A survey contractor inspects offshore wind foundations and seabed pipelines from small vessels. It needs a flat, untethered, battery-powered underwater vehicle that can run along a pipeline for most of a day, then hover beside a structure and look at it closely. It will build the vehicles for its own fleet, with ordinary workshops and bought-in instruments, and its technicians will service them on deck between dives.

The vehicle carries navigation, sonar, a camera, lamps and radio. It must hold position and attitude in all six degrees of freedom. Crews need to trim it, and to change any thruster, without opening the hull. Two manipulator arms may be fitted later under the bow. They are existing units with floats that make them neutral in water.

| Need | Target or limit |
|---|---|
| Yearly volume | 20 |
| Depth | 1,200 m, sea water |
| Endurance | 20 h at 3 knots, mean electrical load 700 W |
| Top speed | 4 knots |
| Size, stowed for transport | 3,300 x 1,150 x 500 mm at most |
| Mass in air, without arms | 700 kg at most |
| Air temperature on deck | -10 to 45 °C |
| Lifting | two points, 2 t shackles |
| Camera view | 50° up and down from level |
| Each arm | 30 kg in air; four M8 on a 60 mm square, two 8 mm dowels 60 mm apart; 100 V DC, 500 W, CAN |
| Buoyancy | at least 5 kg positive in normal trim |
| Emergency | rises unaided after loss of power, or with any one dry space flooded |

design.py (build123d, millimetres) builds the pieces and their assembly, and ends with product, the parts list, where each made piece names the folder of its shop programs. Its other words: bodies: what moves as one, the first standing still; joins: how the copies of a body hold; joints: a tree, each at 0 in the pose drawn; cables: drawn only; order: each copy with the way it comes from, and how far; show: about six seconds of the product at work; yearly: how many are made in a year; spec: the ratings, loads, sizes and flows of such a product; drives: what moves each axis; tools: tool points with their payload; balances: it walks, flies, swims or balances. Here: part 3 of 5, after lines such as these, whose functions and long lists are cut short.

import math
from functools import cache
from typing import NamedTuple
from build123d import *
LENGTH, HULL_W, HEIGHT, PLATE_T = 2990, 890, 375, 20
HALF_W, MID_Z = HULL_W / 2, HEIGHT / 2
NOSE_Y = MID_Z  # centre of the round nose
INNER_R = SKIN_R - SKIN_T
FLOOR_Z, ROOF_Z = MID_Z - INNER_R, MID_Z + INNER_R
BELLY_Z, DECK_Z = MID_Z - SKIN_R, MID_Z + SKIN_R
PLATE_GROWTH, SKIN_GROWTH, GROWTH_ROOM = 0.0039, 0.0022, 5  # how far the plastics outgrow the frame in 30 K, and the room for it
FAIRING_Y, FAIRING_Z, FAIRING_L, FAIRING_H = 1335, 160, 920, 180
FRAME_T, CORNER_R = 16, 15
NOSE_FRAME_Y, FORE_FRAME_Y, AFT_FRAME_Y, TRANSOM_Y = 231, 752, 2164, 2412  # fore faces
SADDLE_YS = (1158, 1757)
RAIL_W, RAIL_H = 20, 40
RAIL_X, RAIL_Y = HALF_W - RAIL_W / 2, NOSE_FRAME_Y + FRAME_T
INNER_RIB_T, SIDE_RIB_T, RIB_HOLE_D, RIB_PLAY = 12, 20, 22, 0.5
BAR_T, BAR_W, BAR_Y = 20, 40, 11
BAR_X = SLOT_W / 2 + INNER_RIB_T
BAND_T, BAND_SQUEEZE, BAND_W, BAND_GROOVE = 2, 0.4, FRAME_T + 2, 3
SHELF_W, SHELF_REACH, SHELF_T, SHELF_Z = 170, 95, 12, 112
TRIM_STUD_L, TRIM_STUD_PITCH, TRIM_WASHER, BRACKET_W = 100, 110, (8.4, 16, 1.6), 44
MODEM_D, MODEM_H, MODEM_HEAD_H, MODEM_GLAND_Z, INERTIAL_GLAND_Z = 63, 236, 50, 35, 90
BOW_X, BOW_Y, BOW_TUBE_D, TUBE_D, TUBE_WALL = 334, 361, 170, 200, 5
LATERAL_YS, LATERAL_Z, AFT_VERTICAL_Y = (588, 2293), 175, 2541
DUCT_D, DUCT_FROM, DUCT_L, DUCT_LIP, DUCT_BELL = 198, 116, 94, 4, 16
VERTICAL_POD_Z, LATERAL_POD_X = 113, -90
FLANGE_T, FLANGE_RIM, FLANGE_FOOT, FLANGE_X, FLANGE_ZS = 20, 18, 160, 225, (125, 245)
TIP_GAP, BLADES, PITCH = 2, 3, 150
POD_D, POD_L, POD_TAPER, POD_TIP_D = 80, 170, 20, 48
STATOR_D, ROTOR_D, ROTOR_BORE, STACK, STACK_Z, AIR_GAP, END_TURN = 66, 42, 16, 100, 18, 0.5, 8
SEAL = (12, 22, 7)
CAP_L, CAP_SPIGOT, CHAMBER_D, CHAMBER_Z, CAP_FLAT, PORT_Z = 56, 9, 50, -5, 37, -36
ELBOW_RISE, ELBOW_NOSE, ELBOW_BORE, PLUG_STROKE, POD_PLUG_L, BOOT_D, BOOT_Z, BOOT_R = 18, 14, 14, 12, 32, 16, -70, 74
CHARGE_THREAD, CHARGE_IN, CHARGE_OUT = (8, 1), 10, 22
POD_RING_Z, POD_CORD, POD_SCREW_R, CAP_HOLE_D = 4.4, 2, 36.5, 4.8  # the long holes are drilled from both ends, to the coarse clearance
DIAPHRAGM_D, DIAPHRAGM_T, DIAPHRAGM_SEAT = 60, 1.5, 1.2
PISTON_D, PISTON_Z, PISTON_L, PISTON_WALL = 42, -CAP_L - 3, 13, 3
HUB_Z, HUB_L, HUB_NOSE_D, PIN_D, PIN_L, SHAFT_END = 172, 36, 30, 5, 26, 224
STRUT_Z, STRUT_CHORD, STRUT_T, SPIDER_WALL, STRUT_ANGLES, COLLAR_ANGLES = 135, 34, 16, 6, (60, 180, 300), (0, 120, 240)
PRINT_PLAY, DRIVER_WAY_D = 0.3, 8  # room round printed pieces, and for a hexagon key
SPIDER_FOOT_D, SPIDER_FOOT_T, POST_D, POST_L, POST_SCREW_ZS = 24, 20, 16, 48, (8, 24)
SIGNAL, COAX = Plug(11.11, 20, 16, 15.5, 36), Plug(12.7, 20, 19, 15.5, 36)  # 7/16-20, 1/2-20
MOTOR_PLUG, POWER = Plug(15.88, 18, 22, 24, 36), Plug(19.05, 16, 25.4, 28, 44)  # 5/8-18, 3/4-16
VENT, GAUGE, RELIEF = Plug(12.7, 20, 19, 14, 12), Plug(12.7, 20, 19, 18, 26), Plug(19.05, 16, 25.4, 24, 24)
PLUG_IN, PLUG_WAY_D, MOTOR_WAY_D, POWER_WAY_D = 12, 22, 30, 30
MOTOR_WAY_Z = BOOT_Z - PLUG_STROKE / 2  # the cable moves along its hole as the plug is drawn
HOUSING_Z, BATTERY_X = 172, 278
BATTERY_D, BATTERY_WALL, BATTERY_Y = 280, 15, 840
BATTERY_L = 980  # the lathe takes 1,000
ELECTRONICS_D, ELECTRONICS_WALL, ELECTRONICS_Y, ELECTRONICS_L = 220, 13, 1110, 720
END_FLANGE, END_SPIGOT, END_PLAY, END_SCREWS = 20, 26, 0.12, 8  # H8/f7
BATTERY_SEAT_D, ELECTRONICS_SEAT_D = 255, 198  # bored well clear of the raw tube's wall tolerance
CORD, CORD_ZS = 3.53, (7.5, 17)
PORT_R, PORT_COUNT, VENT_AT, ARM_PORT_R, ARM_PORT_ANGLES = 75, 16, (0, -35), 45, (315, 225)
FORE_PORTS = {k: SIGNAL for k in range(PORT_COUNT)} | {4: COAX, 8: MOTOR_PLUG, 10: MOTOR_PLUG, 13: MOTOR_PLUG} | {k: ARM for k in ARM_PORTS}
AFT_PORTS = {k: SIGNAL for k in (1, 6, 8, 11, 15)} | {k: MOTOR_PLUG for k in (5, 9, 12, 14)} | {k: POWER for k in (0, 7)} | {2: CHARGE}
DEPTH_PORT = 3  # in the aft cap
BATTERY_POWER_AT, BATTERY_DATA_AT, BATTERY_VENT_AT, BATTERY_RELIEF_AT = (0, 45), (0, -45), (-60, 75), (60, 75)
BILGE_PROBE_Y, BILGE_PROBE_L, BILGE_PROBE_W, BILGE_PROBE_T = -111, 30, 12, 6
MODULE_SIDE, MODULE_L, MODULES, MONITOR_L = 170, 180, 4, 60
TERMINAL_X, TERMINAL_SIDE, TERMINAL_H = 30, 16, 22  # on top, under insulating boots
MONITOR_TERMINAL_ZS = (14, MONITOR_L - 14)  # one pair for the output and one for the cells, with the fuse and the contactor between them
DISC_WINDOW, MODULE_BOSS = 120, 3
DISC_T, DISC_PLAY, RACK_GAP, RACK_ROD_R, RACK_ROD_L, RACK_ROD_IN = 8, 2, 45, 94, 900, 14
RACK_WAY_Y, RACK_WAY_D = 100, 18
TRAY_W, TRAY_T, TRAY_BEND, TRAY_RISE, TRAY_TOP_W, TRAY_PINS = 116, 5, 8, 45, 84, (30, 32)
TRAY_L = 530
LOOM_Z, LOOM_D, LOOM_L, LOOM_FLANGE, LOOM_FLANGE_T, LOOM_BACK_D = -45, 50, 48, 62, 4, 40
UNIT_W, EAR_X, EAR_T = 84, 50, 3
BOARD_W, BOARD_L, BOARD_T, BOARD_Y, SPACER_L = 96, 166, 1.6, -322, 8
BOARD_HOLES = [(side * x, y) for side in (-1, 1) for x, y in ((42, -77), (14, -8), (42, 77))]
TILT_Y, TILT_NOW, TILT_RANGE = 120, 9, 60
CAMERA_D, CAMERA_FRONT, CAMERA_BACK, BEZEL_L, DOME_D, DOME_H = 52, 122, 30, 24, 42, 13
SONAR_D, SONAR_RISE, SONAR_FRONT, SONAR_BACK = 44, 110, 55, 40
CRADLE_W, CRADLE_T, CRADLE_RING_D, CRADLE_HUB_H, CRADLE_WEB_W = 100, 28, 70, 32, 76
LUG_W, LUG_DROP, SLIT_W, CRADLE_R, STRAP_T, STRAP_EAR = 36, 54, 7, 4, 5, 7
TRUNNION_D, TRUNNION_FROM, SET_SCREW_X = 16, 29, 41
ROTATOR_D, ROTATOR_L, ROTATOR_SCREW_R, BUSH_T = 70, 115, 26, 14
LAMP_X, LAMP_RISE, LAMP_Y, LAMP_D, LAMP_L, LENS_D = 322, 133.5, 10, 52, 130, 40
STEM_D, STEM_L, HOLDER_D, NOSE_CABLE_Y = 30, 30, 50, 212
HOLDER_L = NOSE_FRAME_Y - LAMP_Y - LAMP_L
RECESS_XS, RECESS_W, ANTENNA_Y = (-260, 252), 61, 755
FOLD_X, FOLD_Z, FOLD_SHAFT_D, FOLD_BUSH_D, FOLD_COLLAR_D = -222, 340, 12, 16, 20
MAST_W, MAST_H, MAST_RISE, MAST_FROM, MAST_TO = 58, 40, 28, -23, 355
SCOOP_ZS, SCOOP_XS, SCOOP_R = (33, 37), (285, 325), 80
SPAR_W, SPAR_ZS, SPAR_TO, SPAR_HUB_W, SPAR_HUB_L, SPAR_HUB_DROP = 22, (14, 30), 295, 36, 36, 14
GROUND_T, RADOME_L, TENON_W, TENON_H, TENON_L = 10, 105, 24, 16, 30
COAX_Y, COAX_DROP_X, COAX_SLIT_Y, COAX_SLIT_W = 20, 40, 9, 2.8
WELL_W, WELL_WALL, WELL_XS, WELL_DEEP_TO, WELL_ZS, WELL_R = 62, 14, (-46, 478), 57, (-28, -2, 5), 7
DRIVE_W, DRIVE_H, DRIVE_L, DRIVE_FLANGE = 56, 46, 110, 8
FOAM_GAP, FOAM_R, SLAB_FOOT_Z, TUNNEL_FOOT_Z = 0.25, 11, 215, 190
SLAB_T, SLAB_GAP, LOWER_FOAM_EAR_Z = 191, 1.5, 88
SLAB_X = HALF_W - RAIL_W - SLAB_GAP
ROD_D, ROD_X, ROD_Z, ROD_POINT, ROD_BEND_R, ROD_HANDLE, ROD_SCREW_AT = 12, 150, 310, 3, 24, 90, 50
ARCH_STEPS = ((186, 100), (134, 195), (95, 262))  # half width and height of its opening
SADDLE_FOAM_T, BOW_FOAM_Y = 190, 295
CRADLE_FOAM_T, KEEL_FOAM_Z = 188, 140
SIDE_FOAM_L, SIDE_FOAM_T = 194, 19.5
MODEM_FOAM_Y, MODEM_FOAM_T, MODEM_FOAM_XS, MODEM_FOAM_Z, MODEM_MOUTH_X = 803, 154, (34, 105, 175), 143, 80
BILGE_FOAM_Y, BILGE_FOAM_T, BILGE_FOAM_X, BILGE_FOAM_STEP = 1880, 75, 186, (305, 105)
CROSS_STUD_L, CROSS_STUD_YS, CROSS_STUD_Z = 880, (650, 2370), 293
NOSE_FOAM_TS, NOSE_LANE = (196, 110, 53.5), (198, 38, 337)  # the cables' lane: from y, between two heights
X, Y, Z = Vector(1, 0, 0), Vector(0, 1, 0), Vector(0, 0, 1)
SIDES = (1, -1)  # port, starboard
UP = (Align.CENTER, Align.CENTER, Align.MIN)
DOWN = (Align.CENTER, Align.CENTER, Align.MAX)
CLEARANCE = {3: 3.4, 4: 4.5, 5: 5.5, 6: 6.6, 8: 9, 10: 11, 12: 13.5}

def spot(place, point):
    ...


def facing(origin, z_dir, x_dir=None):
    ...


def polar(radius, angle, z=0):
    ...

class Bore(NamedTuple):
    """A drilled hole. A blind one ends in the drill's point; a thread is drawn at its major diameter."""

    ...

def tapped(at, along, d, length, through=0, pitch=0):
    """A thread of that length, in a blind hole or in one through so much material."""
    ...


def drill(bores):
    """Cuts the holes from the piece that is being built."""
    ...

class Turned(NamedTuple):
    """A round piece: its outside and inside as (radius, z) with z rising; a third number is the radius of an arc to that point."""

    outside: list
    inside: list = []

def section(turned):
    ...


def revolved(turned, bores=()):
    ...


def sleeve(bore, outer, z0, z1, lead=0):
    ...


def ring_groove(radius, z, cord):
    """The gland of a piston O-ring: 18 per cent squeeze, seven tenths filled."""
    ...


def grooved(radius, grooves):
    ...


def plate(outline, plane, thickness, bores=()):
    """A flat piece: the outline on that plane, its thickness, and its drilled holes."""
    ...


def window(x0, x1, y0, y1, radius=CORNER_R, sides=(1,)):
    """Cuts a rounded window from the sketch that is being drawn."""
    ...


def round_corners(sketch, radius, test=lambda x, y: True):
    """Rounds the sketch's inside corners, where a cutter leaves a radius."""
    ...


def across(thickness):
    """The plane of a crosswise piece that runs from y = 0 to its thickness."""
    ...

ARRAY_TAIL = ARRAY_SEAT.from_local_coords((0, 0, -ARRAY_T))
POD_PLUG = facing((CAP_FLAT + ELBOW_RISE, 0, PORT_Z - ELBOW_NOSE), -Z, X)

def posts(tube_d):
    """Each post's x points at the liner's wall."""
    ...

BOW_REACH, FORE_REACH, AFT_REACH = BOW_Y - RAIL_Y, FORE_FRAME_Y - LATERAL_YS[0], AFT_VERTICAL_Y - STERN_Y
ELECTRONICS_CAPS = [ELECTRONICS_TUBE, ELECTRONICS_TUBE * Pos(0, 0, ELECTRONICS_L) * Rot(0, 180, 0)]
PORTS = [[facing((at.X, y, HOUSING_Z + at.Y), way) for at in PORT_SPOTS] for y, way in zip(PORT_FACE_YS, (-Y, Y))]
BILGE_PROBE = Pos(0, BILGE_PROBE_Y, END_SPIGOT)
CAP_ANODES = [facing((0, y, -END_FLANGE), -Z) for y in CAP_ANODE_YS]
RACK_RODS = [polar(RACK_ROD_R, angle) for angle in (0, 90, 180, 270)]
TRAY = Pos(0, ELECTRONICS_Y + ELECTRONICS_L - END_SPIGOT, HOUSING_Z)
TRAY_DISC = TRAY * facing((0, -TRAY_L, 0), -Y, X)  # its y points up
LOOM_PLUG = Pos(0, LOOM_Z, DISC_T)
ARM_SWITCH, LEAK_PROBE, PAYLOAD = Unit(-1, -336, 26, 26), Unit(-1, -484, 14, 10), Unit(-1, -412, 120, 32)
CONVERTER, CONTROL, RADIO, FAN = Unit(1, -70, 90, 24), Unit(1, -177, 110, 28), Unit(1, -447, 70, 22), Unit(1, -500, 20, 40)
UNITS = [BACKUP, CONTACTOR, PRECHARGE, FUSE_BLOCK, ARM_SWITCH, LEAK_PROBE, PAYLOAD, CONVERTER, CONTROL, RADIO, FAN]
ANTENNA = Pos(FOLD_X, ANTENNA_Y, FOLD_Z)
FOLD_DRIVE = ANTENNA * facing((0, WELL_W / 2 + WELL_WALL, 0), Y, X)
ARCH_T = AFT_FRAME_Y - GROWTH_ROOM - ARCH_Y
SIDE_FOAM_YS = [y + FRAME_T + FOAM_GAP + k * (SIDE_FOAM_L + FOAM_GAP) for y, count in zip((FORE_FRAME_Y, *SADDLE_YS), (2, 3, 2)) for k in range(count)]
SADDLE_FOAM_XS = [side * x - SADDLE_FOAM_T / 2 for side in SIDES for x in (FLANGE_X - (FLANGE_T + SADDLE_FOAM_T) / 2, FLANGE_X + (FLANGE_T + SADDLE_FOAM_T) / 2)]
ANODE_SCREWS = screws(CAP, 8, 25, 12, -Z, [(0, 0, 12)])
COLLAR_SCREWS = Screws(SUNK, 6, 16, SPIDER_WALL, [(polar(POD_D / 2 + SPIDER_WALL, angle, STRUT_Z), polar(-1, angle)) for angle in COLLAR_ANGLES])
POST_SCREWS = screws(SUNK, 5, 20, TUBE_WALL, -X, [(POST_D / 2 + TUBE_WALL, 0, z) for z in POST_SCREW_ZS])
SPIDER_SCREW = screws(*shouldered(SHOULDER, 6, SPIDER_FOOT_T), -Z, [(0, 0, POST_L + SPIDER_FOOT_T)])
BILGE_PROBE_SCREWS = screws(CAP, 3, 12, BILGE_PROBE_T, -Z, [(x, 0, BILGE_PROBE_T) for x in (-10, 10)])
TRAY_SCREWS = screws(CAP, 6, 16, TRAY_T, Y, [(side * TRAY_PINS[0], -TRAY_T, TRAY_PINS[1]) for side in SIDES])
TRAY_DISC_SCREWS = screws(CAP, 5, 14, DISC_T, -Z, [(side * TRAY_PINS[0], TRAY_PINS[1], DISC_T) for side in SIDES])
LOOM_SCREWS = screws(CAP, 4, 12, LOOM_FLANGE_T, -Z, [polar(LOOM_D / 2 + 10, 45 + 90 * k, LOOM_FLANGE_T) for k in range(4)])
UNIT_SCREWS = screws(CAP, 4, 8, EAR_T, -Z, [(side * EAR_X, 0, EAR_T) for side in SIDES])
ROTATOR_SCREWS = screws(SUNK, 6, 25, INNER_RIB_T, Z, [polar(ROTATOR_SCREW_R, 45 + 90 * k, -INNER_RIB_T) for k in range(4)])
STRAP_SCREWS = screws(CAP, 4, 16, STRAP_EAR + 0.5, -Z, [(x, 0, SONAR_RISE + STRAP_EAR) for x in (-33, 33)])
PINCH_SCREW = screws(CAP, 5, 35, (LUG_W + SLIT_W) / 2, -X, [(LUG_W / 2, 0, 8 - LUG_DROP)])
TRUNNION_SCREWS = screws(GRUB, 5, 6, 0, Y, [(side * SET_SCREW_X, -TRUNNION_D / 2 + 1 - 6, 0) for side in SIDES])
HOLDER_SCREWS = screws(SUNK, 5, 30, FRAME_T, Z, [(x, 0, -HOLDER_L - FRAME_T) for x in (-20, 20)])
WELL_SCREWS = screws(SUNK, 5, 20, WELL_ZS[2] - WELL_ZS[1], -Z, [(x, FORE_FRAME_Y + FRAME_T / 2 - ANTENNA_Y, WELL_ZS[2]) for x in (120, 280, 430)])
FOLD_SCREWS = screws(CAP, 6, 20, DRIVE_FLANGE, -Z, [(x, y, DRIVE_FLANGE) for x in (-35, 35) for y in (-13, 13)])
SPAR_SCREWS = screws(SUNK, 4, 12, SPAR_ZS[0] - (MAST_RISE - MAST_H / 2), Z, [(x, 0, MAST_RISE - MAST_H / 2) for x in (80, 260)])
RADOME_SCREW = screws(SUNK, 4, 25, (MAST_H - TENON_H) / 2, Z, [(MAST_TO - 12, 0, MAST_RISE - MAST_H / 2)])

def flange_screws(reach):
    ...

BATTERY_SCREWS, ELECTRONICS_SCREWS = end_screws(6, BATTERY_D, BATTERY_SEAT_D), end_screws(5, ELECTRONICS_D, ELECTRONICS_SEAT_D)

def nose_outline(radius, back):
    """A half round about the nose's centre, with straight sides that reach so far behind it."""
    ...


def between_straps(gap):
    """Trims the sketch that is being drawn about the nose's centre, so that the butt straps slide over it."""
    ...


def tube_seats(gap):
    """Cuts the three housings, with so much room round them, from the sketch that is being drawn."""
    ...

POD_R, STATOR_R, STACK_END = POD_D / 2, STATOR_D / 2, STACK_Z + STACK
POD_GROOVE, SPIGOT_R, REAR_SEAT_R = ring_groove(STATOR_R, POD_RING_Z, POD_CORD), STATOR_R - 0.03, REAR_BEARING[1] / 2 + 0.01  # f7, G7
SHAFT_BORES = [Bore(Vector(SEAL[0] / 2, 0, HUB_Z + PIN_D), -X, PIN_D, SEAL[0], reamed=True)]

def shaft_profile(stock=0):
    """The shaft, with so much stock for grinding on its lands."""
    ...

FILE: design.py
def make_diaphragm():
    seat, fold, wall, skirt = -CAP_L - DIAPHRAGM_T, -CAP_L - 11, CHAMBER_D / 2, PISTON_D / 2
    sea_side = [(0, PISTON_Z), (skirt, PISTON_Z), (skirt, fold), (wall, fold), (wall, seat), (DIAPHRAGM_D / 2, seat), (DIAPHRAGM_D / 2, -CAP_L)]
    return revolved(Turned(sea_side, [(0, PISTON_Z + 1), (skirt + 1, PISTON_Z + 1), (skirt + 1, fold + 1), (wall - 1, fold + 1), (wall - 1, -CAP_L)]))


def make_propeller_shaft():
    return revolved(shaft_profile(), SHAFT_BORES)


def make_stator():
    bore, outer, turns = ROTOR_D / 2 + AIR_GAP, STATOR_R - 0.02, STATOR_R - 4
    outside = [(turns, STACK_Z - END_TURN), (turns, STACK_Z), (outer, STACK_Z), (outer, STACK_END), (turns, STACK_END), (turns, STACK_END + END_TURN)]
    return revolved(Turned(outside, [(bore, STACK_Z - END_TURN), (bore, STACK_END + END_TURN)]))


def make_rotor():
    return revolved(sleeve(ROTOR_BORE, ROTOR_D, STACK_Z, STACK_END))


def make_inner_ring(bore, outer, width):
    return revolved(sleeve(bore, bore + 0.32 * (outer - bore), 0, width))


def make_outer_ring(bore, outer, width):
    return revolved(sleeve(bore + 0.32 * (outer - bore) + 0.1, outer, 0, width))


def make_circlip(groove_d, thickness, width):
    """A split ring with two pierced lugs; its width counts outward from the groove's root, or inward if negative."""
    root, lug = groove_d / 2, groove_d / 2 + width
    with BuildPart() as part:
        with BuildSketch():
            Circle(max(root, lug))
            Circle(min(root, lug), mode=Mode.SUBTRACT)
            with Locations(*[polar(lug, side * math.degrees(1.2 * abs(width) / lug)) for side in SIDES]):
                Circle(0.6 * abs(width))
                Circle(0.3 * abs(width), mode=Mode.SUBTRACT)
            Rectangle(groove_d, abs(width), align=(Align.MIN, Align.CENTER), mode=Mode.SUBTRACT)
        extrude(amount=thickness)
    return part.part


def make_shaft_seal():
    lip, case, width = SEAL[0] / 2, SEAL[1] / 2 + 0.1, SEAL[2]
    return revolved(Turned([(case, 0), (case, width)], [(case - 1.5, 0), (case - 1.5, width - 2), (lip + 2, width - 2), (lip + 2, 1), (lip - 0.2, 1), (lip - 0.2, 2.5), (lip + 0.5, width)]))


def make_o_ring(bore, cord):
    """As stretched into its groove."""
    with BuildPart() as part:
        Torus((bore + cord) / 2, cord / 2)
    return part.part


def propeller(tube_d, hand):
    """Three wide blades of even pitch and symmetric section, which push alike both ways."""
    tip, middle = tube_d / 2 - TUBE_WALL - TIP_GAP, HUB_Z + HUB_L / 2
    with BuildPart() as blade:
        for radius, chord, thick in ((10, 24, 9), (0.35 * tip, 0.48 * tip, 7), (0.65 * tip, 0.7 * tip, 5.5), (tip + 2, 0.82 * tip, 4)):
            with BuildSketch(Plane((radius, 0, middle), Y, X)):
                Ellipse(chord / 2, thick / 2, rotation=min(math.degrees(math.atan(PITCH / (2 * math.pi * radius))), 55))
        loft()
        with Locations((0, 0, middle)):
            Cylinder(tip, 2 * HUB_L, rotation=(0, 0, 180), mode=Mode.INTERSECT)
    with BuildPart() as part:
        revolve(section(Turned([(POD_TIP_D / 2 - 1, HUB_Z), (HUB_NOSE_D / 2, HUB_Z + HUB_L, 90)])), Axis.Z)
        with PolarLocations(0, BLADES, start_angle=60):
            add(blade.part)
        with Locations((0, 0, HUB_Z)):
            Cylinder((SEAL[0] + PRINT_PLAY) / 2, HUB_L, align=UP, mode=Mode.SUBTRACT)
            Box(PIN_L + 1, PIN_D + PRINT_PLAY, 1.5 * PIN_D, align=UP, mode=Mode.SUBTRACT)  # the drive pin's slot
        if hand < 0:
            mirror(about=Plane.XZ, mode=Mode.REPLACE)
    return part.part


def make_small_propeller_right():
    return propeller(BOW_TUBE_D, 1)


def make_small_propeller_left():
    return propeller(BOW_TUBE_D, -1)


def make_large_propeller_right():
    return propeller(TUBE_D, 1)


def make_large_propeller_left():
    return propeller(TUBE_D, -1)


def struts(radius):
    """A collar for the pod with three streamlined struts that reach that radius."""
    with BuildPart() as part:
        with BuildSketch(*[Plane((0, 0, STRUT_Z), Z, polar(1, angle)) for angle in STRUT_ANGLES]):
            Ellipse(STRUT_CHORD / 2, STRUT_T / 2)
        extrude(amount=radius + 1)
        Cylinder(radius, 2 * POD_L, mode=Mode.INTERSECT)
        with Locations((0, 0, STRUT_Z)):
            Cylinder(POD_R + SPIDER_WALL, STRUT_CHORD + 2)
            Cylinder(POD_R + PRINT_PLAY / 2, STRUT_CHORD + 2, mode=Mode.SUBTRACT)
        drill(COLLAR_SCREWS.clear())
    return part.part


def spider(tube_d):
    reach = tube_d / 2 - TUBE_WALL - PRINT_PLAY
    with BuildPart() as part:
        add(struts(reach))
        with Locations(*each(posts(tube_d), Pos(0, 0, POST_L))):
            Cylinder(SPIDER_FOOT_D / 2, SPIDER_FOOT_T, align=UP)
            Cylinder(POST_D / 2 + 1, STRUT_CHORD, align=DOWN, mode=Mode.SUBTRACT)
        with Locations(*each(posts(tube_d), Pos(0, 0, POST_L + SPIDER_FOOT_T))):
            Cylinder(POST_D / 2 + 1, STRUT_CHORD, align=UP, mode=Mode.SUBTRACT)
        Cylinder(reach, 2 * POD_L, mode=Mode.INTERSECT)
        drill(SPIDER_SCREW.on(*posts(tube_d)).clear())
    return part.part


POST_BORES = POST_SCREWS.threads(POST_D) + SPIDER_SCREW.threads()


def make_spider_post():
    return revolved(sleeve(0, POST_D, 0, POST_L), POST_BORES)


def make_bow_spider():
    return spider(BOW_TUBE_D)


def make_spider():
    return spider(TUBE_D)


def make_stern_duct():
    throat, outer, lip, z1 = BOW_TUBE_D / 2 - TUBE_WALL, DUCT_D / 2, DUCT_FROM + DUCT_LIP, DUCT_FROM + DUCT_L
    with BuildPart() as part:
        with BuildSketch(Plane.XZ):
            with BuildLine():
                Polyline((throat, lip + 2 * DUCT_BELL), (throat, z1 - DUCT_BELL), (throat + 5, z1), (throat + 9, z1))
                RadiusArc((throat + 9, z1), (outer, lip), 420)
                ThreePointArc((outer, lip), (outer - DUCT_LIP, DUCT_FROM), (outer - 2 * DUCT_LIP, lip - 1))
                TangentArc((throat, lip + 2 * DUCT_BELL), (outer - 2 * DUCT_LIP, lip - 1), tangent=(0, -1))
            make_face()
        revolve(axis=Axis.Z)
        add(struts(outer - DUCT_LIP - 2))
        drill([Bore(at, -way, DRIVER_WAY_D, DUCT_L) for at, way in COLLAR_SCREWS.seats])
    return part.part


# A liner's z runs with its pod's.
BOW_LINER = (BOW_TUBE_D, BELLY_Z - VERTICAL_POD_Z, DECK_Z - VERTICAL_POD_Z)
AFT_LINER = (TUBE_D, BELLY_Z - VERTICAL_POD_Z, DECK_Z - VERTICAL_POD_Z)
LATERAL_REACH = HALF_W - 1.5  # it grows toward the side plates
LATERAL_LINER = (TUBE_D, -LATERAL_REACH - LATERAL_POD_X, LATERAL_REACH - LATERAL_POD_X)


def liner_bores(d):
    return POST_SCREWS.on(*posts(d)).clear() + [Bore(Vector(d / 2, 0, MOTOR_WAY_Z), -X, MOTOR_WAY_D, TUBE_WALL + 2)]


def liner(d, z0, z1):
    return revolved(sleeve(d - 2 * TUBE_WALL, d, z0, z1), liner_bores(d))


def make_bow_liner():
    return liner(*BOW_LINER)


def make_aft_liner():
    return liner(*AFT_LINER)


def make_lateral_liner():
    return liner(*LATERAL_LINER)


def flange_outline(tube_d, reach):
    radius = tube_d / 2 + FLANGE_RIM
    corner = Vector(FLANGE_FOOT / 2, -reach)
    tangent = polar(radius, math.degrees(math.atan2(corner.Y, corner.X) + math.acos(radius / corner.length)))
    with BuildSketch() as sketch:
        Circle(radius)
        Polygon((-corner.X, corner.Y), corner, tangent, (-tangent.X, tangent.Y), align=None)
        with Locations((0, -reach)):
            Rectangle(2 * radius, radius, align=(Align.CENTER, Align.MAX), mode=Mode.SUBTRACT)
        Circle(tube_d / 2 + 0.1, mode=Mode.SUBTRACT)  # cut to suit the measured lot of pipe
    return sketch.sketch


def flange(tube_d, reach):
    return plate(flange_outline(tube_d, reach), Plane.XY, FLANGE_T, flange_screws(reach).threads())

def make_bow_flange():
    return flange(BOW_TUBE_D, BOW_REACH)


def make_fore_flange():
    return flange(TUBE_D, FORE_REACH)


def make_aft_flange():
    return flange(TUBE_D, AFT_REACH)


# ================================================================ pressure housings
def band_grooves(d, start):
    """The grooves of a tube that begins at that station."""
    return [(d / 2 - BAND_GROOVE, y + (FRAME_T - BAND_W) / 2 - start, y + (FRAME_T + BAND_W) / 2 - start) for y in SADDLE_YS]


def tube_profile(d, wall, seat_d, start, length):
    seat, bore, depth = seat_d / 2, d / 2 - wall, END_SPIGOT + 2
    mouth = [(seat + 0.8, 0), (seat, 2.5), (seat, depth), (bore, depth + 5)]
    return Turned([(d / 2, 0), *grooved(d / 2, band_grooves(d, start)), (d / 2, length)], mouth + [(r, length - z) for r, z in mouth[::-1]])


def tube_bores(bolts, length):
    return bolts.on(Location(), Pos(0, 0, length) * Rot(0, 180, 0)).threads()


def cap_grooves(seat_d):
    return [ring_groove(seat_d / 2, z, CORD) for z in CORD_ZS]


def cap_profile(d, seat_d):
    spigot = (seat_d - END_PLAY) / 2
    rim = [(d / 2 - 1, -END_FLANGE), (d / 2, 1 - END_FLANGE), (d / 2, -0.5), (d / 2 - 0.5, 0), (spigot, 0)]
    return Turned([*rim, *grooved(spigot, cap_grooves(seat_d)), (spigot, END_SPIGOT - 2), (spigot - 1, END_SPIGOT)])


def cap_port(at, plug):
    return tapped((*at, -END_FLANGE), Z, plug.thread, PLUG_IN + 3, END_FLANGE + END_SPIGOT, plug.pitch)


def ring_ports(end, kinds):
    return [cap_port(tuple(spot(ELECTRONICS_CAPS[end].inverse(), PORTS[end][k].position))[:2], plug) for k, plug in kinds.items()]


# The seats of the caps' contact washers and the tubes' threads are masked for anodising: the screws bond both caps and the tube to the one anode.
BATTERY_TUBE = tube_profile(BATTERY_D, BATTERY_WALL, BATTERY_SEAT_D, BATTERY_Y, BATTERY_L)
ELECTRONICS_SHELL = tube_profile(ELECTRONICS_D, ELECTRONICS_WALL, ELECTRONICS_SEAT_D, ELECTRONICS_Y, ELECTRONICS_L)
BATTERY_CAP, ELECTRONICS_CAP = cap_profile(BATTERY_D, BATTERY_SEAT_D), cap_profile(ELECTRONICS_D, ELECTRONICS_SEAT_D)
BATTERY_HEAD_BORES = [
    *BATTERY_SCREWS.clear(),
    *map(cap_port, (BATTERY_POWER_AT, BATTERY_DATA_AT, BATTERY_VENT_AT, BATTERY_RELIEF_AT), (POWER, SIGNAL, VENT, RELIEF)),
    *[tapped(at + Z * END_SPIGOT, -Z, 8, RACK_ROD_IN + 2) for at in RACK_RODS],
    *BILGE_PROBE_SCREWS.on(BILGE_PROBE).threads(),
]
FORE_CAP_BORES = [*ELECTRONICS_SCREWS.clear(), *ring_ports(0, FORE_PORTS), cap_port(VENT_AT, VENT), *ANODE_SCREWS.on(CAP_ANODES[1]).threads()]
AFT_CAP_BORES = [*ELECTRONICS_SCREWS.clear(), *ring_ports(1, AFT_PORTS | {DEPTH_PORT: GAUGE}), cap_port(VENT_AT, RELIEF), *TRAY_SCREWS.on(TRAY).within(ELECTRONICS_CAPS[1]).threads()]
BATTERY_END_BORES = BATTERY_SCREWS.clear() + ANODE_SCREWS.on(CAP_ANODES[0]).threads()
POD_RING = (round(2 * POD_GROOVE[0] - 0.4, 1), POD_CORD)
BATTERY_RING, ELECTRONICS_RING = [(round(2 * cap_grooves(seat_d)[0][0] - 0.7, 1), CORD) for seat_d in (BATTERY_SEAT_D, ELECTRONICS_SEAT_D)]


def make_battery_tube():
    return revolved(BATTERY_TUBE, tube_bores(BATTERY_SCREWS, BATTERY_L))


def make_electronics_tube():
    return revolved(ELECTRONICS_SHELL, tube_bores(ELECTRONICS_SCREWS, ELECTRONICS_L))


def make_battery_end_cap():
    return revolved(BATTERY_CAP, BATTERY_END_BORES)


def make_battery_head_cap():
    return revolved(BATTERY_CAP, BATTERY_HEAD_BORES)


def make_electronics_fore_cap():
    return revolved(ELECTRONICS_CAP, FORE_CAP_BORES)


def make_electronics_aft_cap():
    return revolved(ELECTRONICS_CAP, AFT_CAP_BORES)


def rack_disc_outline():
    with BuildSketch() as sketch:
        Circle(BATTERY_D / 2 - BATTERY_WALL - DISC_PLAY / 2)
        RectangleRounded(DISC_WINDOW, DISC_WINDOW, CORNER_R, mode=Mode.SUBTRACT)
        with Locations(*RACK_RODS):
            Circle(CLEARANCE[8] / 2, mode=Mode.SUBTRACT)
        with Locations(*[(side * TERMINAL_X, RACK_WAY_Y) for side in SIDES], (RACK_WAY_Y, TERMINAL_X)):
            Circle(RACK_WAY_D / 2, mode=Mode.SUBTRACT)
    return sketch.sketch


def make_rack_disc():
    return plate(rack_disc_outline(), Plane.XY, DISC_T)


def rack_box(length):
    with BuildPart() as part:
        with BuildSketch():
            RectangleRounded(MODULE_SIDE, MODULE_SIDE, 8)
        extrude(amount=length)
        with BuildSketch(Plane.XY.offset(-MODULE_BOSS)):  # a boss at each end seats in a disc's window
            RectangleRounded(DISC_WINDOW - 0.6, DISC_WINDOW - 0.6, CORNER_R)
        extrude(amount=length + 2 * MODULE_BOSS)
    return part.part


def make_cell_module():
    with BuildPart() as part:
        add(rack_box(MODULE_L))
        with Locations(*[facing((TERMINAL_X, MODULE_SIDE / 2, z), Y) for z in (30, MODULE_L - 30)]):
            Box(TERMINAL_SIDE, TERMINAL_SIDE, TERMINAL_H, align=UP)
    return part.part


def make_battery_monitor():
    with BuildPart() as part:
        add(rack_box(MONITOR_L))
        with Locations(*[facing((side * TERMINAL_X, MODULE_SIDE / 2, z), Y) for side in SIDES for z in MONITOR_TERMINAL_ZS]):
            Box(TERMINAL_SIDE, TERMINAL_SIDE, TERMINAL_H, align=UP)
    return part.part


def make_battery_leak_probe():
    with BuildPart() as part:
        Box(BILGE_PROBE_L, BILGE_PROBE_W, BILGE_PROBE_T, align=UP)
        with Locations(*[facing((x, 0, BILGE_PROBE_T / 2), -Y) for x in (-3, 3)]):
            Cylinder(1, BATTERY_D / 2 - BATTERY_WALL + BILGE_PROBE_Y, align=UP)
        drill(BILGE_PROBE_SCREWS.clear())
    return part.part


TRAY_BORES = [
    *UNIT_SCREWS.on(*[unit.place for unit in UNITS]).within(TRAY).threads(TRAY_T),
    *[tapped((x, BOARD_Y + y, TRAY_T / 2), -Z, 3, TRAY_T, TRAY_T) for x, y in BOARD_HOLES],
    *TRAY_SCREWS.clear(),
    *TRAY_DISC_SCREWS.on(TRAY_DISC).within(TRAY).threads(TRAY_T),
]
TRAY_SHOULDER = TRAY_T / 2 + TRAY_BEND + 10


def make_electronics_tray():
    with BuildPart() as part:
        with BuildSketch(Plane.YZ) as profile:
            for inset, mode in ((0, Mode.ADD), (TRAY_T, Mode.SUBTRACT)):
                with Locations((-TRAY_L / 2, inset - TRAY_T / 2)):
                    RectangleRounded(TRAY_L - 2 * inset, 3 * TRAY_RISE, TRAY_BEND + TRAY_T - inset, align=(Align.CENTER, Align.MIN), mode=mode)
        extrude(amount=TRAY_W / 2, both=True)
        with BuildSketch(Plane.XZ):
            half = [(TRAY_W / 2, -TRAY_T), (TRAY_W / 2, TRAY_SHOULDER), (TRAY_TOP_W / 2, TRAY_RISE)]
            Polygon(*half, *[(-x, z) for x, z in half[::-1]], align=None)
        extrude(amount=TRAY_L, mode=Mode.INTERSECT)
        drill(TRAY_BORES)
    return part.part


def tray_disc_outline():
    with BuildSketch() as sketch:
        Circle(ELECTRONICS_D / 2 - ELECTRONICS_WALL - DISC_PLAY / 2)
        with Locations((0, LOOM_Z)):
            Circle(LOOM_BACK_D / 2 + 0.5, mode=Mode.SUBTRACT)
    return sketch.sketch


TRAY_DISC_BORES = TRAY_DISC_SCREWS.clear() + LOOM_SCREWS.on(LOOM_PLUG).threads(DISC_T)


def make_tray_disc():
    return plate(tray_disc_outline(), Plane.XY, DISC_T, TRAY_DISC_BORES)


def make_loom_connector():
    with BuildPart() as part:
        with BuildSketch():
            RectangleRounded(LOOM_FLANGE, LOOM_FLANGE, 5)
        extrude(amount=LOOM_FLANGE_T)
        Cylinder(LOOM_D / 2, LOOM_L, align=UP)
        Cylinder(LOOM_BACK_D / 2, DISC_T, align=DOWN)
        drill(LOOM_SCREWS.clear())
    return part.part


def make_tray_unit(unit):
    with BuildPart() as part:
        Box(UNIT_W, unit.length, unit.height, align=UP)
        chamfer(part.faces().sort_by(Axis.Z)[-1].edges(), 1.5)
        Box(2 * EAR_X + 12, 12, EAR_T, align=UP)
        drill(UNIT_SCREWS.clear())
        if unit is LEAK_PROBE:
            Cylinder(3, ELECTRONICS_D / 2 - ELECTRONICS_WALL - TRAY_T, align=UP)
        if unit is FAN:
            with Locations(*[facing((side * UNIT_W / 4, 0, unit.height / 2), Y) for side in SIDES]):
                Cylinder(17, unit.length, mode=Mode.SUBTRACT)
    return part.part


def make_management_board():
    with BuildPart() as part:
        with BuildSketch():
            Rectangle(BOARD_W, BOARD_L)
            with Locations(*BOARD_HOLES):
                Circle(1.6, mode=Mode.SUBTRACT)
        extrude(amount=BOARD_T)
    return part.part


def make_board_spacer():
    with BuildPart() as part:
        with BuildSketch():
            RegularPolygon(2.75, 6, major_radius=False)
        extrude(amount=SPACER_L)
        Cylinder(1.5, TRAY_T, align=DOWN)
        with Locations((0, 0, SPACER_L)):
            Hole(1.5, 6)
    return part.part


def fitting(thread, reach, flats, outside):
    """A bought fitting: thread below z = 0, a hexagon on the face, and a round body above it."""
    with BuildPart() as part:
        Cylinder(thread / 2, reach, align=DOWN)
        with BuildSketch():
            RegularPolygon(flats / 2, 6, major_radius=False)
        extrude(amount=5)
        if outside:
            revolve(section(Turned(outside)), Axis.Z)
    return part.part


def make_connector(plug):
    r = plug.d / 2
    return fitting(plug.thread, PLUG_IN, plug.flats, [(r - 2, 5), (r - 2, 11), (r, 11), (r, plug.out - 9), (r - 2, plug.out - 8), (r - 4, plug.out)])


def make_port_fitting(plug):
    r = plug.d / 2
    return fitting(plug.thread, PLUG_IN, plug.flats, [(r, 5), (r, plug.out - 2), (r - 2, plug.out)])


def make_fill_plug():
    return fitting(6, 8, 10, [])


def make_charge_valve():
    return fitting(CHARGE_THREAD[0], CHARGE_IN, 13, [(5, 5), (5, CHARGE_OUT - 1), (4, CHARGE_OUT)])


def make_pod_connector():
    r = MOTOR_PLUG.d / 2
    with BuildPart() as part:
        add(fitting(MOTOR_PLUG.thread, PLUG_IN, MOTOR_PLUG.flats, [(r - 2, 5), (r - 2, ELBOW_RISE)]))
        with Locations(facing((ELBOW_NOSE, 0, ELBOW_RISE), -X)):
            Cylinder(r, ELBOW_NOSE + r, align=UP)
            Cylinder(ELBOW_BORE / 2, PLUG_STROKE, align=UP, mode=Mode.SUBTRACT)
    return part.part


BOOT_TIP = spot(POD_PLUG.inverse(), (BOOT_R, 0, BOOT_Z))


def make_pod_plug():
    r, grip = MOTOR_PLUG.d / 2, ELBOW_BORE / 2 + 0.03
    with BuildPart() as part:
        revolve(section(Turned([(grip - 1, -PLUG_STROKE), (grip, 1 - PLUG_STROKE), (grip, 0), (r, 0), (r, POD_PLUG_L - 3), (r - 3, POD_PLUG_L, 3)])), Axis.Z)
        with Locations(facing(BOOT_TIP, -X)):
            Cylinder(BOOT_D / 2, BOOT_TIP.X, align=UP)
    return part.part


# ================================================================ camera head and lamps
def cradle_outline():
    with BuildSketch() as sketch:
        Circle(CRADLE_RING_D / 2)
        Rectangle(CRADLE_W, CRADLE_HUB_H)
        Rectangle(CRADLE_WEB_W, SONAR_RISE - 0.5, align=(Align.CENTER, Align.MIN))
        Rectangle(LUG_W, LUG_DROP, align=(Align.CENTER, Align.MAX))
        round_corners(sketch, CRADLE_R)
        Circle(CAMERA_D / 2, mode=Mode.SUBTRACT)
        Rectangle(SLIT_W, LUG_DROP, align=(Align.CENTER, Align.MAX), mode=Mode.SUBTRACT)
        with Locations((0, SONAR_RISE)):
            Circle(SONAR_D / 2, mode=Mode.SUBTRACT)
    return sketch.sketch


HEAD_PLANE, JAW_W = Plane.XZ.offset(-CRADLE_T / 2), (LUG_W - SLIT_W) / 2
CRADLE_BORES = [
    *[Bore(X * side * CRADLE_W / 2, X * -side, TRUNNION_D, (CRADLE_W - CAMERA_D) / 2 + 2, reamed=True) for side in SIDES],
    *[tapped((at.X, -CRADLE_T / 2, 0), way, 5, 7, 7) for at, way in TRUNNION_SCREWS.seats],
    *STRAP_SCREWS.threads(),
    *PINCH_SCREW.clear(JAW_W),
    *[tapped(at + way * LUG_W, -way, 5, JAW_W, JAW_W) for at, way in PINCH_SCREW.seats],
]
STRAP_BORES = STRAP_SCREWS.clear(STRAP_EAR)


def make_camera_cradle():
    return plate(cradle_outline(), HEAD_PLANE, CRADLE_T, CRADLE_BORES)


def strap_outline():
    with BuildSketch() as sketch:
        with Locations((0, SONAR_RISE)):
            Circle(SONAR_D / 2 + STRAP_T)
            Rectangle(CRADLE_WEB_W, SONAR_D, align=(Align.CENTER, Align.MAX))
            Rectangle(CRADLE_WEB_W, STRAP_EAR, align=(Align.CENTER, Align.MIN))
            Rectangle(CRADLE_W, CRADLE_W, align=(Align.CENTER, Align.MAX), mode=Mode.SUBTRACT)
            Circle(SONAR_D / 2, mode=Mode.SUBTRACT)
        round_corners(sketch, 3.2)
    return sketch.sketch


def make_sonar_strap():
    return plate(strap_outline(), HEAD_PLANE, CRADLE_T, STRAP_BORES)


def make_camera():
    r = CAMERA_D / 2 - 0.02
    return revolved(Turned([(6, -CAMERA_BACK - 15), (8, -CAMERA_BACK), (r - 2, -CAMERA_BACK), (r, 2 - CAMERA_BACK), (r, CAMERA_FRONT - BEZEL_L)]))


def make_camera_bezel():
    r = CAMERA_D / 2 + 1
    return revolved(Turned([(r, CAMERA_FRONT - BEZEL_L), (r, CAMERA_FRONT - 10), (DOME_D / 2 + 1, CAMERA_FRONT)]))


def make_camera_dome():
    radius = ((DOME_D / 2) ** 2 + DOME_H**2) / (2 * DOME_H)
    return revolved(Turned([(DOME_D / 2, CAMERA_FRONT), (0, CAMERA_FRONT + DOME_H, radius)]))


def make_imaging_sonar():
    r = SONAR_D / 2
    return revolved(Turned([(5, -SONAR_BACK - 12), (7, -SONAR_BACK), (r - 2, -SONAR_BACK), (r, 2 - SONAR_BACK), (r, SONAR_FRONT - 10), (r - 10, SONAR_FRONT, 10)]))


def make_tilt_rotator():
    r = ROTATOR_D / 2
    outside = [(r, 0), (r, ROTATOR_L - 4), (r - 4, ROTATOR_L), (9, ROTATOR_L), (7, ROTATOR_L + 20)]
    return revolved(Turned(outside, [(TRUNNION_D / 2 + 0.05, 0), (TRUNNION_D / 2 + 0.05, 30), (0, 30), (0, ROTATOR_L + 20)]), ROTATOR_SCREWS.threads())


TRUNNION_Z, FLAT_Z = TRUNNION_FROM - BAR_X, SET_SCREW_X - BAR_X
PIVOT_PIN = sleeve(0, TRUNNION_D - 0.03, TRUNNION_Z, BUSH_T - 2, 0.5)
TRUNNION_FLAT = (TRUNNION_D / 2 - 1, 10)  # from the axis, width


def trunnion(turned):
    """A stub shaft along z with a flat toward -x for its set screw."""
    with BuildPart() as part:
        revolve(section(turned), Axis.Z)
        with Locations((-TRUNNION_FLAT[0], 0, FLAT_Z)):
            Box(TRUNNION_D, TRUNNION_D, TRUNNION_FLAT[1], align=(Align.MAX, Align.CENTER, Align.CENTER), mode=Mode.SUBTRACT)
    return part.part


def make_tilt_shaft():
    return trunnion(sleeve(0, TRUNNION_D - 0.03, TRUNNION_Z, 29.9, 0.5))


def make_pivot_pin():
    return trunnion(PIVOT_PIN)


BUSH_R, BUSH_Z = RIB_HOLE_D / 2 - 0.03, CRADLE_W / 2 + 0.5 - BAR_X
PIVOT_BUSH = Turned(
    [(BUSH_R - 0.5, BUSH_Z), (BUSH_R, BUSH_Z + 0.5), (BUSH_R, 0), (ROTATOR_D / 2, 0), (ROTATOR_D / 2, BUSH_T - 1), (ROTATOR_D / 2 - 1, BUSH_T)],
    sleeve(TRUNNION_D + 0.1, ROTATOR_D, BUSH_Z, BUSH_T, 0.5).inside,
)
PIVOT_BUSH_BORES = ROTATOR_SCREWS.threads(BUSH_T)


def make_pivot_bush():
    return revolved(PIVOT_BUSH, PIVOT_BUSH_BORES)


def make_lamp():
    r, stem = LAMP_D / 2, STEM_D / 2 - 0.05
    fins = grooved(r - 1, [(r - 3, z, z + 3) for z in (LAMP_L - 36, LAMP_L - 29, LAMP_L - 22)])
    outside = [(stem - 1, -STEM_L), (stem, 1 - STEM_L), (stem, 0), (r - 1, 0), *fins, (r - 1, LAMP_L - 16), (r, LAMP_L - 16), (r, LAMP_L - 4), (r - 4, LAMP_L, 4)]
    return revolved(Turned(outside, [(0, -STEM_L), (0, LAMP_L - 4), (LENS_D / 2, LAMP_L - 4), (LENS_D / 2, LAMP_L)]))


def make_lamp_lens():
    return revolved(Turned([(LENS_D / 2, LAMP_L - 4), (LENS_D / 2, LAMP_L), (0, LAMP_L + 3, 70)]))


LAMP_HOLDER = sleeve(STEM_D, HOLDER_D, -HOLDER_L, 0, 0.5)
HOLDER_WALL, HOLDER_WAY_Z = (HOLDER_D - STEM_D) / 2, LAMP_Y + LAMP_L - NOSE_CABLE_Y
LAMP_HOLDER_BORES = [
    *HOLDER_SCREWS.threads(),
    tapped((HOLDER_D / 2, 0, -STEM_L / 2), -X, 5, HOLDER_WALL, HOLDER_WALL),
    *[Bore(Vector(0, side * HOLDER_D / 2, HOLDER_WAY_Z), Y * -side, PLUG_WAY_D, HOLDER_WALL + 5) for side in SIDES],  # the cable leaves by the inboard one
]


def make_lamp_holder():
    return revolved(LAMP_HOLDER, LAMP_HOLDER_BORES)


# ================================================================ antenna
def mast_section():
    """An oval of four arcs about the mast's middle."""
    small, half_w, half_h = 15, MAST_W / 2, MAST_H / 2
    offset = half_w - small
    large = (offset**2 + half_h**2 - small**2) / (2 * (half_h - small))
    joint = Vector(offset, 0) + Vector(offset, large - half_h).normalized() * small
    x, y, z = joint.X, MAST_RISE, joint.Y
    with BuildSketch() as sketch:
        with BuildLine():
            ThreePointArc((x, y - z), (half_w, y), (x, y + z))
            ThreePointArc((x, y + z), (0, y + half_h), (-x, y + z))
            ThreePointArc((-x, y + z), (-half_w, y), (-x, y - z))
            ThreePointArc((-x, y - z), (0, y - half_h), (x, y - z))
        make_face()
    return sketch.sketch


def tenon_outline(play=0):
    with BuildSketch() as sketch:
        with Locations((0, MAST_RISE)):
            RectangleRounded(TENON_W + play, TENON_H + play, 3)
    return sketch.sketch


def spar_outline(play=0):
    with BuildSketch() as sketch:
        Rectangle(SPAR_HUB_L + play, SPAR_HUB_W + play)
        with Locations((SPAR_TO / 2, 0)):
            Rectangle(SPAR_TO + play, SPAR_W + play)
        round_corners(sketch, 6.2)
    return sketch.sketch


COAX_WAY = [(MAST_TO - TENON_L + GROUND_T, 0, MAST_RISE), (SPAR_TO + 28, 0, MAST_RISE), (SPAR_TO + 5, COAX_Y, MAST_RISE - 4), (COAX_DROP_X, COAX_Y, MAST_RISE - 4)]


def make_antenna_mast():
    with BuildPart() as part:
        extrude(Plane.YZ.offset(MAST_FROM) * mast_section(), MAST_TO - MAST_FROM, dir=X)
        with BuildSketch(Plane.XZ):
            with BuildLine():
                top = MAST_RISE + MAST_H / 2 + 1
                Polyline((SCOOP_XS[1], top), (MAST_FROM, top), (MAST_FROM, SCOOP_ZS[0]), (SCOOP_XS[0], SCOOP_ZS[1]))
                RadiusArc((SCOOP_XS[0], SCOOP_ZS[1]), (SCOOP_XS[1], top), -SCOOP_R)
            make_face()
        extrude(amount=MAST_W, both=True, mode=Mode.SUBTRACT)
        extrude(Plane.XY.offset(SPAR_ZS[0]) * spar_outline(0.6), MAST_H, dir=Z, mode=Mode.SUBTRACT)
        with Locations((MAST_FROM, 0, 0)):
            Box(SPAR_HUB_L / 2 + 0.5 - MAST_FROM, SPAR_HUB_W + 0.6, 2 * MAST_H, align=(Align.MIN, Align.CENTER, Align.MIN), mode=Mode.SUBTRACT)
        # The radome's socket and the aerial cable's way
        extrude(Plane.YZ.offset(MAST_TO) * tenon_outline(0.3), TENON_L - GROUND_T + 1, dir=-X, mode=Mode.SUBTRACT)
        with Locations(((SPAR_TO + MAST_TO - TENON_L + GROUND_T) / 2 + 1.5, COAX_Y / 2, MAST_RISE - 2)):
            Box(MAST_TO - TENON_L + GROUND_T - SPAR_TO + 3 - 6, COAX_Y + 7, 10, mode=Mode.SUBTRACT)
        with Locations(facing(COAX_WAY[-1], X)):
            Cylinder(3, SPAR_TO + 8 - COAX_DROP_X, align=UP, mode=Mode.SUBTRACT)
        with Locations((COAX_DROP_X + 4, COAX_Y, MAST_RISE)):
            Box(22, 7, MAST_H, align=DOWN, mode=Mode.SUBTRACT)
        with BuildSketch(Plane.XY.offset(COAX_WAY[-1][2])):  # the cable snaps in through a slit underneath
            with BuildLine():
                FilletPolyline((MAST_TO, COAX_SLIT_Y), (MAST_TO - TENON_L, COAX_SLIT_Y), (SPAR_TO + 5, COAX_Y), (COAX_DROP_X, COAX_Y), radius=TENON_L)
            trace(line_width=COAX_SLIT_W)
        extrude(amount=MAST_H, dir=-Z, mode=Mode.SUBTRACT)
        drill(SPAR_SCREWS.clear() + RADOME_SCREW.clear())
    return part.part


SPAR_BORES = [
    *SPAR_SCREWS.threads(),
    Bore(Y * SPAR_HUB_W / 2, -Y, FOLD_SHAFT_D, SPAR_HUB_W, reamed=True),
    tapped(Z * SPAR_ZS[1], -Z, 6, SPAR_ZS[1] - 5, SPAR_ZS[1] - 5),
]


def make_antenna_spar():
    with BuildPart() as part:
        extrude(Plane.XY.offset(-SPAR_HUB_DROP) * spar_outline(), SPAR_HUB_DROP + SPAR_ZS[1], dir=Z)
        with Locations((SPAR_HUB_L / 2, 0, SPAR_ZS[0])):
            Box(SPAR_TO, MAST_W, MAST_H, align=(Align.MIN, Align.CENTER, Align.MAX), mode=Mode.SUBTRACT)
        drill(SPAR_BORES)
    return part.part


def ground_plane_outline():
    with BuildSketch() as sketch:
        add(mast_section())
        add(tenon_outline(0.6), mode=Mode.SUBTRACT)
    return sketch.sketch


def make_ground_plane():
    return plate(ground_plane_outline(), Plane.YZ.offset(MAST_TO), GROUND_T)


def make_radome():
    with BuildPart() as part:
        root = Plane.YZ.offset(MAST_TO + GROUND_T)
        extrude(root * mast_section(), RADOME_L, dir=X)
        fillet(part.faces().sort_by(Axis.X)[-1].edges(), 5)
        extrude(root * tenon_outline(), TENON_L, dir=-X)
        drill(RADOME_SCREW.threads(TENON_H))
    return part.part


def well_outline(x1):
    with BuildSketch() as sketch:
        with Locations(((WELL_XS[0] + x1) / 2, 0)):
            RectangleRounded(x1 - WELL_XS[0], WELL_W, WELL_R)
    return sketch.sketch


WELL_TOP, WELL_OUT, WELL_OPEN_TO = ROOF_Z - FOLD_Z, WELL_W / 2 + WELL_WALL, WELL_DEEP_TO + 20
ANTENNA_TRAY_BORES = [
    *WELL_SCREWS.clear(),
    *FOLD_SCREWS.on(FOLD_DRIVE).within(ANTENNA).threads(WELL_WALL),
    *[Bore(Y * side * WELL_OUT, Y * -side, FOLD_BUSH_D, WELL_WALL, reamed=True) for side in SIDES],
]


def make_antenna_tray():
    with BuildPart() as part:
        with BuildSketch(Plane.XZ):
            x0, x1 = WELL_XS[0] - WELL_WALL, WELL_XS[1] + WELL_WALL
            Polygon((x0, WELL_ZS[0]), (WELL_DEEP_TO, WELL_ZS[0]), (WELL_DEEP_TO, WELL_ZS[1]), (x1, WELL_ZS[1]), (x1, WELL_TOP), (x0, WELL_TOP), align=None)
        extrude(amount=WELL_OUT, both=True)
        extrude(Plane.XY.offset(WELL_ZS[2]) * well_outline(WELL_XS[1]), WELL_TOP, dir=Z, mode=Mode.SUBTRACT)
        extrude(well_outline(WELL_OPEN_TO), -WELL_ZS[0], both=True, mode=Mode.SUBTRACT)
        drill(ANTENNA_TRAY_BORES)
    return part.part


def make_fold_drive():
    with BuildPart() as part:
        with BuildSketch():
            RectangleRounded(84, DRIVE_H, 5)
        extrude(amount=DRIVE_FLANGE)
        with BuildSketch():
            RectangleRounded(DRIVE_W, DRIVE_H, 10)
        extrude(amount=DRIVE_L)
        with Locations(facing((0, 0, DRIVE_L - 30), -X)):
            Cylinder(DRIVE_H / 2 - 3, 90, align=UP)  # the motor, beside the worm
        Cylinder(FOLD_SHAFT_D / 2 + 0.05, 30, align=UP, mode=Mode.SUBTRACT)
        drill(FOLD_SCREWS.clear())
    return part.part


def make_fold_shaft():
    with BuildPart() as part:
        revolve(section(sleeve(0, FOLD_SHAFT_D - 0.04, -2 * WELL_OUT, 29.9, 0.5)), Axis.Z)
        with Locations((0, 1 - FOLD_SHAFT_D / 2, -WELL_OUT)):
            Box(FOLD_SHAFT_D, FOLD_SHAFT_D, 12, align=(Align.CENTER, Align.MAX, Align.CENTER), mode=Mode.SUBTRACT)
    return part.part


# From the tray's outer face inward; its collar is trapped between the wall and the spar's hub
FOLD_BUSH_R, FOLD_BUSH_L = FOLD_BUSH_D / 2 - 0.03, WELL_OUT - SPAR_HUB_W / 2 - 0.3
FOLD_BUSH = Turned(
    [(FOLD_BUSH_R - 0.5, 0), (FOLD_BUSH_R, 0.5), (FOLD_BUSH_R, WELL_WALL), (FOLD_COLLAR_D / 2, WELL_WALL), (FOLD_COLLAR_D / 2, FOLD_BUSH_L - 0.5), (FOLD_COLLAR_D / 2 - 0.5, FOLD_BUSH_L)],
    sleeve(FOLD_SHAFT_D + 0.1, FOLD_BUSH_D, 0, FOLD_BUSH_L, 0.5).inside,
)


def make_fold_bush():
    return revolved(FOLD_BUSH)


def make_rest_pad():
    return revolved(sleeve(0, 20, -3, 0))


# ================================================================ buoyancy
# With their 290 L the vehicle weighs 605 kg and displaces 599 L, 614 kg of sea water: it rises by itself with 9 kg, and with 22 once the weight is dropped.
# It floats level, with its centre of buoyancy 15 above its centre of gravity.
def rod_holes(sides=SIDES):
    """The foam floats up against the lid's rods, so they lie at the bottom of its holes."""
    with Locations(*[(side * ROD_X, ROD_Z + FOAM_R - ROD_D / 2 - FOAM_GAP) for side in sides]):
        Circle(FOAM_R, mode=Mode.SUBTRACT)


def slab(low, high):
    """The section of a block that passes between the rails."""
    with BuildSketch() as sketch:
        with Locations((0, low)):
            Rectangle(2 * SLAB_X, high - low, align=(Align.CENTER, Align.MIN))
    return sketch.sketch


def upper_foam_outline():
    with BuildSketch() as sketch:
        add(slab(SLAB_FOOT_Z, ROOF_Z))  # the water under its foot cools the housings
        tube_seats(SLAB_GAP)
        rod_holes()
    return sketch.sketch


def modem_foam_outline():
    """One of two blocks beside the modem, whose head looks up from the trough between them."""
    inner, tongue, outer = MODEM_FOAM_XS
    neck = SHELF_Z + SHELF_T + MODEM_H - MODEM_HEAD_H - 5
    with BuildSketch() as sketch:
        Polygon((inner, MODEM_FOAM_Z), (tongue, MODEM_FOAM_Z), (tongue, SLAB_FOOT_Z), (outer, SLAB_FOOT_Z), (outer, ROOF_Z), (MODEM_MOUTH_X, ROOF_Z), (inner, neck), align=None)
        round_corners(sketch, FOAM_R)
        with Locations((BATTERY_X, HOUSING_Z)):
            Circle(BATTERY_D / 2 + 20, mode=Mode.SUBTRACT)  # room for the fold drive's cable
        rod_holes((1,))
    return sketch.sketch


def lower_foam_outline():
    with BuildSketch() as sketch:
        add(slab(FLOOR_Z, HOUSING_Z))
        with Locations(*[(side * HALF_W, LOWER_FOAM_EAR_Z + HEIGHT / 2) for side in SIDES]):
            Rectangle(2 * (HALF_W - BATTERY_X), HEIGHT, mode=Mode.SUBTRACT)  # the side-scan cables' lanes
        tube_seats(SLAB_GAP)
    return sketch.sketch


def side_foam_outline():
    """A panel between the rails; one on each side lets the side-scan cable through."""
    with BuildSketch() as sketch:
        with Locations((0, FLOOR_Z + RAIL_H)):
            Rectangle(SIDE_FOAM_L, ROOF_Z - FLOOR_Z - 2 * RAIL_H - FOAM_GAP, align=Align.MIN)
        with Locations((FAIRING_Y - SIDE_FOAM_YS[2], FAIRING_Z + ARRAY_TAIL.Y)):
            Circle(FOAM_R, mode=Mode.SUBTRACT)
    return sketch.sketch


def bilge_foam_outline():
    """A block behind a battery housing, stepped down under its cables."""
    (x, z), top = BILGE_FOAM_STEP, SLAB_FOOT_Z - SLAB_GAP
    with BuildSketch() as sketch:
        Polygon((BILGE_FOAM_X, FLOOR_Z), (SLAB_X, FLOOR_Z), (SLAB_X, top), (x, top), (x, z), (BILGE_FOAM_X, z), align=None)
        round_corners(sketch, FOAM_R)
    return sketch.sketch


def arch_foam_outline():
    with BuildSketch() as sketch:
        add(slab(FLOOR_Z + SLAB_GAP, ROOF_Z))
        for half, height in ARCH_STEPS:
            window(-half, half, -HEIGHT, height)
        rod_holes()
    return sketch.sketch


def tunnel_foam_outline(k, y0, y1, low=TUNNEL_FOOT_Z, high=ROOF_Z, room=SLAB_GAP):
    """A block that straddles a lateral tunnel, or cradles it from below."""
    with BuildSketch() as sketch:
        with Locations((y0, low)):
            Rectangle(y1 - y0, high - low, align=Align.MIN)
        with Locations((LATERAL_YS[k], LATERAL_Z)):
            Circle(TUBE_D / 2 + room, mode=Mode.SUBTRACT)
    return sketch.sketch


BOW_CLEAR_Y = BOW_Y + BOW_TUBE_D / 2 + FLANGE_RIM + 4


def keel_foam_outline():
    return tunnel_foam_outline(0, RAIL_Y + SLAB_GAP, FORE_FRAME_Y - SLAB_GAP, FLOOR_Z, KEEL_FOAM_Z)

def fore_cradle_foam_outline():
    return tunnel_foam_outline(0, BOW_CLEAR_Y, FORE_FRAME_Y - BRACKET_W - GROWTH_ROOM, FLOOR_Z, LATERAL_Z)


def aft_cradle_foam_outline():
    return tunnel_foam_outline(1, AFT_FRAME_Y + FRAME_T + GROWTH_ROOM, TRANSOM_Y - GROWTH_ROOM, FLOOR_Z, KEEL_FOAM_Z, GROWTH_ROOM)


def cross_stud_bores(k):
    return [Bore(Vector(x, CROSS_STUD_YS[k], CROSS_STUD_Z), way, CLEARANCE[10], SADDLE_FOAM_T / 2) for x, way in ((0, X), (SADDLE_FOAM_T, -X))]


def fore_foam_outline(start=BOW_CLEAR_Y):
    with BuildSketch() as sketch:
        add(tunnel_foam_outline(0, start, FORE_FRAME_Y - FOAM_GAP))
        window(ANTENNA_Y - WELL_OUT - 3, ANTENNA_Y + WELL_OUT, FOLD_Z + WELL_ZS[0] - 8, HEIGHT + FOAM_R, FOAM_R)  # for the antenna tray
    return sketch.sketch


AFT_FOAM_YS = (AFT_FRAME_Y + FRAME_T + FOAM_GAP, TRANSOM_Y - FOAM_GAP)
AFT_FOAM_BORES = cross_stud_bores(1) + [
    Bore(Vector(side * ROD_X - x, y, ROD_Z), way, ROD_D + 2, (AFT_FOAM_YS[1] - AFT_FOAM_YS[0]) / 2) for side, x in zip(SIDES, SADDLE_FOAM_XS[::2]) for y, way in zip(AFT_FOAM_YS, (Y, -Y))
]


def aft_foam_outline():
    return tunnel_foam_outline(1, *AFT_FOAM_YS)


def nose_foam_outline(k):
    """The nose's three slices: round the rotator, between the lamps, and outboard of them."""
    with BuildSketch() as sketch:
        add(nose_outline(INNER_R - FOAM_GAP, NOSE_FRAME_Y - NOSE_Y - FOAM_GAP))
        between_straps(FOAM_GAP)
        window(-HEIGHT, BAR_Y + BAR_W + 8 - NOSE_Y, -BAR_T / 2 - 1.5, BAR_T / 2 + 1.5, FOAM_R)
        if k == 0:
            half = ROTATOR_D / 2 + 2
            window(TILT_Y - NOSE_Y - half, HEIGHT, -half, half, half - 1)
            window(NOSE_LANE[0] - NOSE_Y, HEIGHT, NOSE_LANE[1] - MID_Z, NOSE_LANE[2] - MID_Z, FOAM_R)
        if k == 1:
            with Locations(*[(0, level * (LAMP_RISE - LAMP_D / 2 - 8 + HEIGHT / 2)) for level in SIDES]):
                Rectangle(2 * HEIGHT, HEIGHT, mode=Mode.SUBTRACT)
    return sketch.sketch


def make_upper_foam():
    return plate(upper_foam_outline(), across(SLAB_T), SLAB_T)


def make_lower_foam():
    return plate(lower_foam_outline(), across(SLAB_T), SLAB_T)


def make_arch_foam():
    return plate(arch_foam_outline(), across(ARCH_T), ARCH_T)


def make_modem_foam():
    return plate(modem_foam_outline(), across(MODEM_FOAM_T), MODEM_FOAM_T)


def make_bilge_foam():
    return plate(bilge_foam_outline(), across(BILGE_FOAM_T), BILGE_FOAM_T)


def make_side_foam():
    return plate(side_foam_outline(), Plane.YZ, SIDE_FOAM_T)


def make_keel_foam():
    return plate(keel_foam_outline(), Plane.YZ, CRADLE_FOAM_T)


def make_fore_cradle_foam():
    return plate(fore_cradle_foam_outline(), Plane.YZ, CRADLE_FOAM_T)


def make_aft_cradle_foam():
    return plate(aft_cradle_foam_outline(), Plane.YZ, CRADLE_FOAM_T)


def make_fore_tunnel_foam():
    return plate(fore_foam_outline(), Plane.YZ, SADDLE_FOAM_T, cross_stud_bores(0))


def make_bow_foam():
    return plate(fore_foam_outline(BOW_FOAM_Y), Plane.YZ, SADDLE_FOAM_T, cross_stud_bores(0))


def make_aft_tunnel_foam():
    return plate(aft_foam_outline(), Plane.YZ, SADDLE_FOAM_T, AFT_FOAM_BORES)
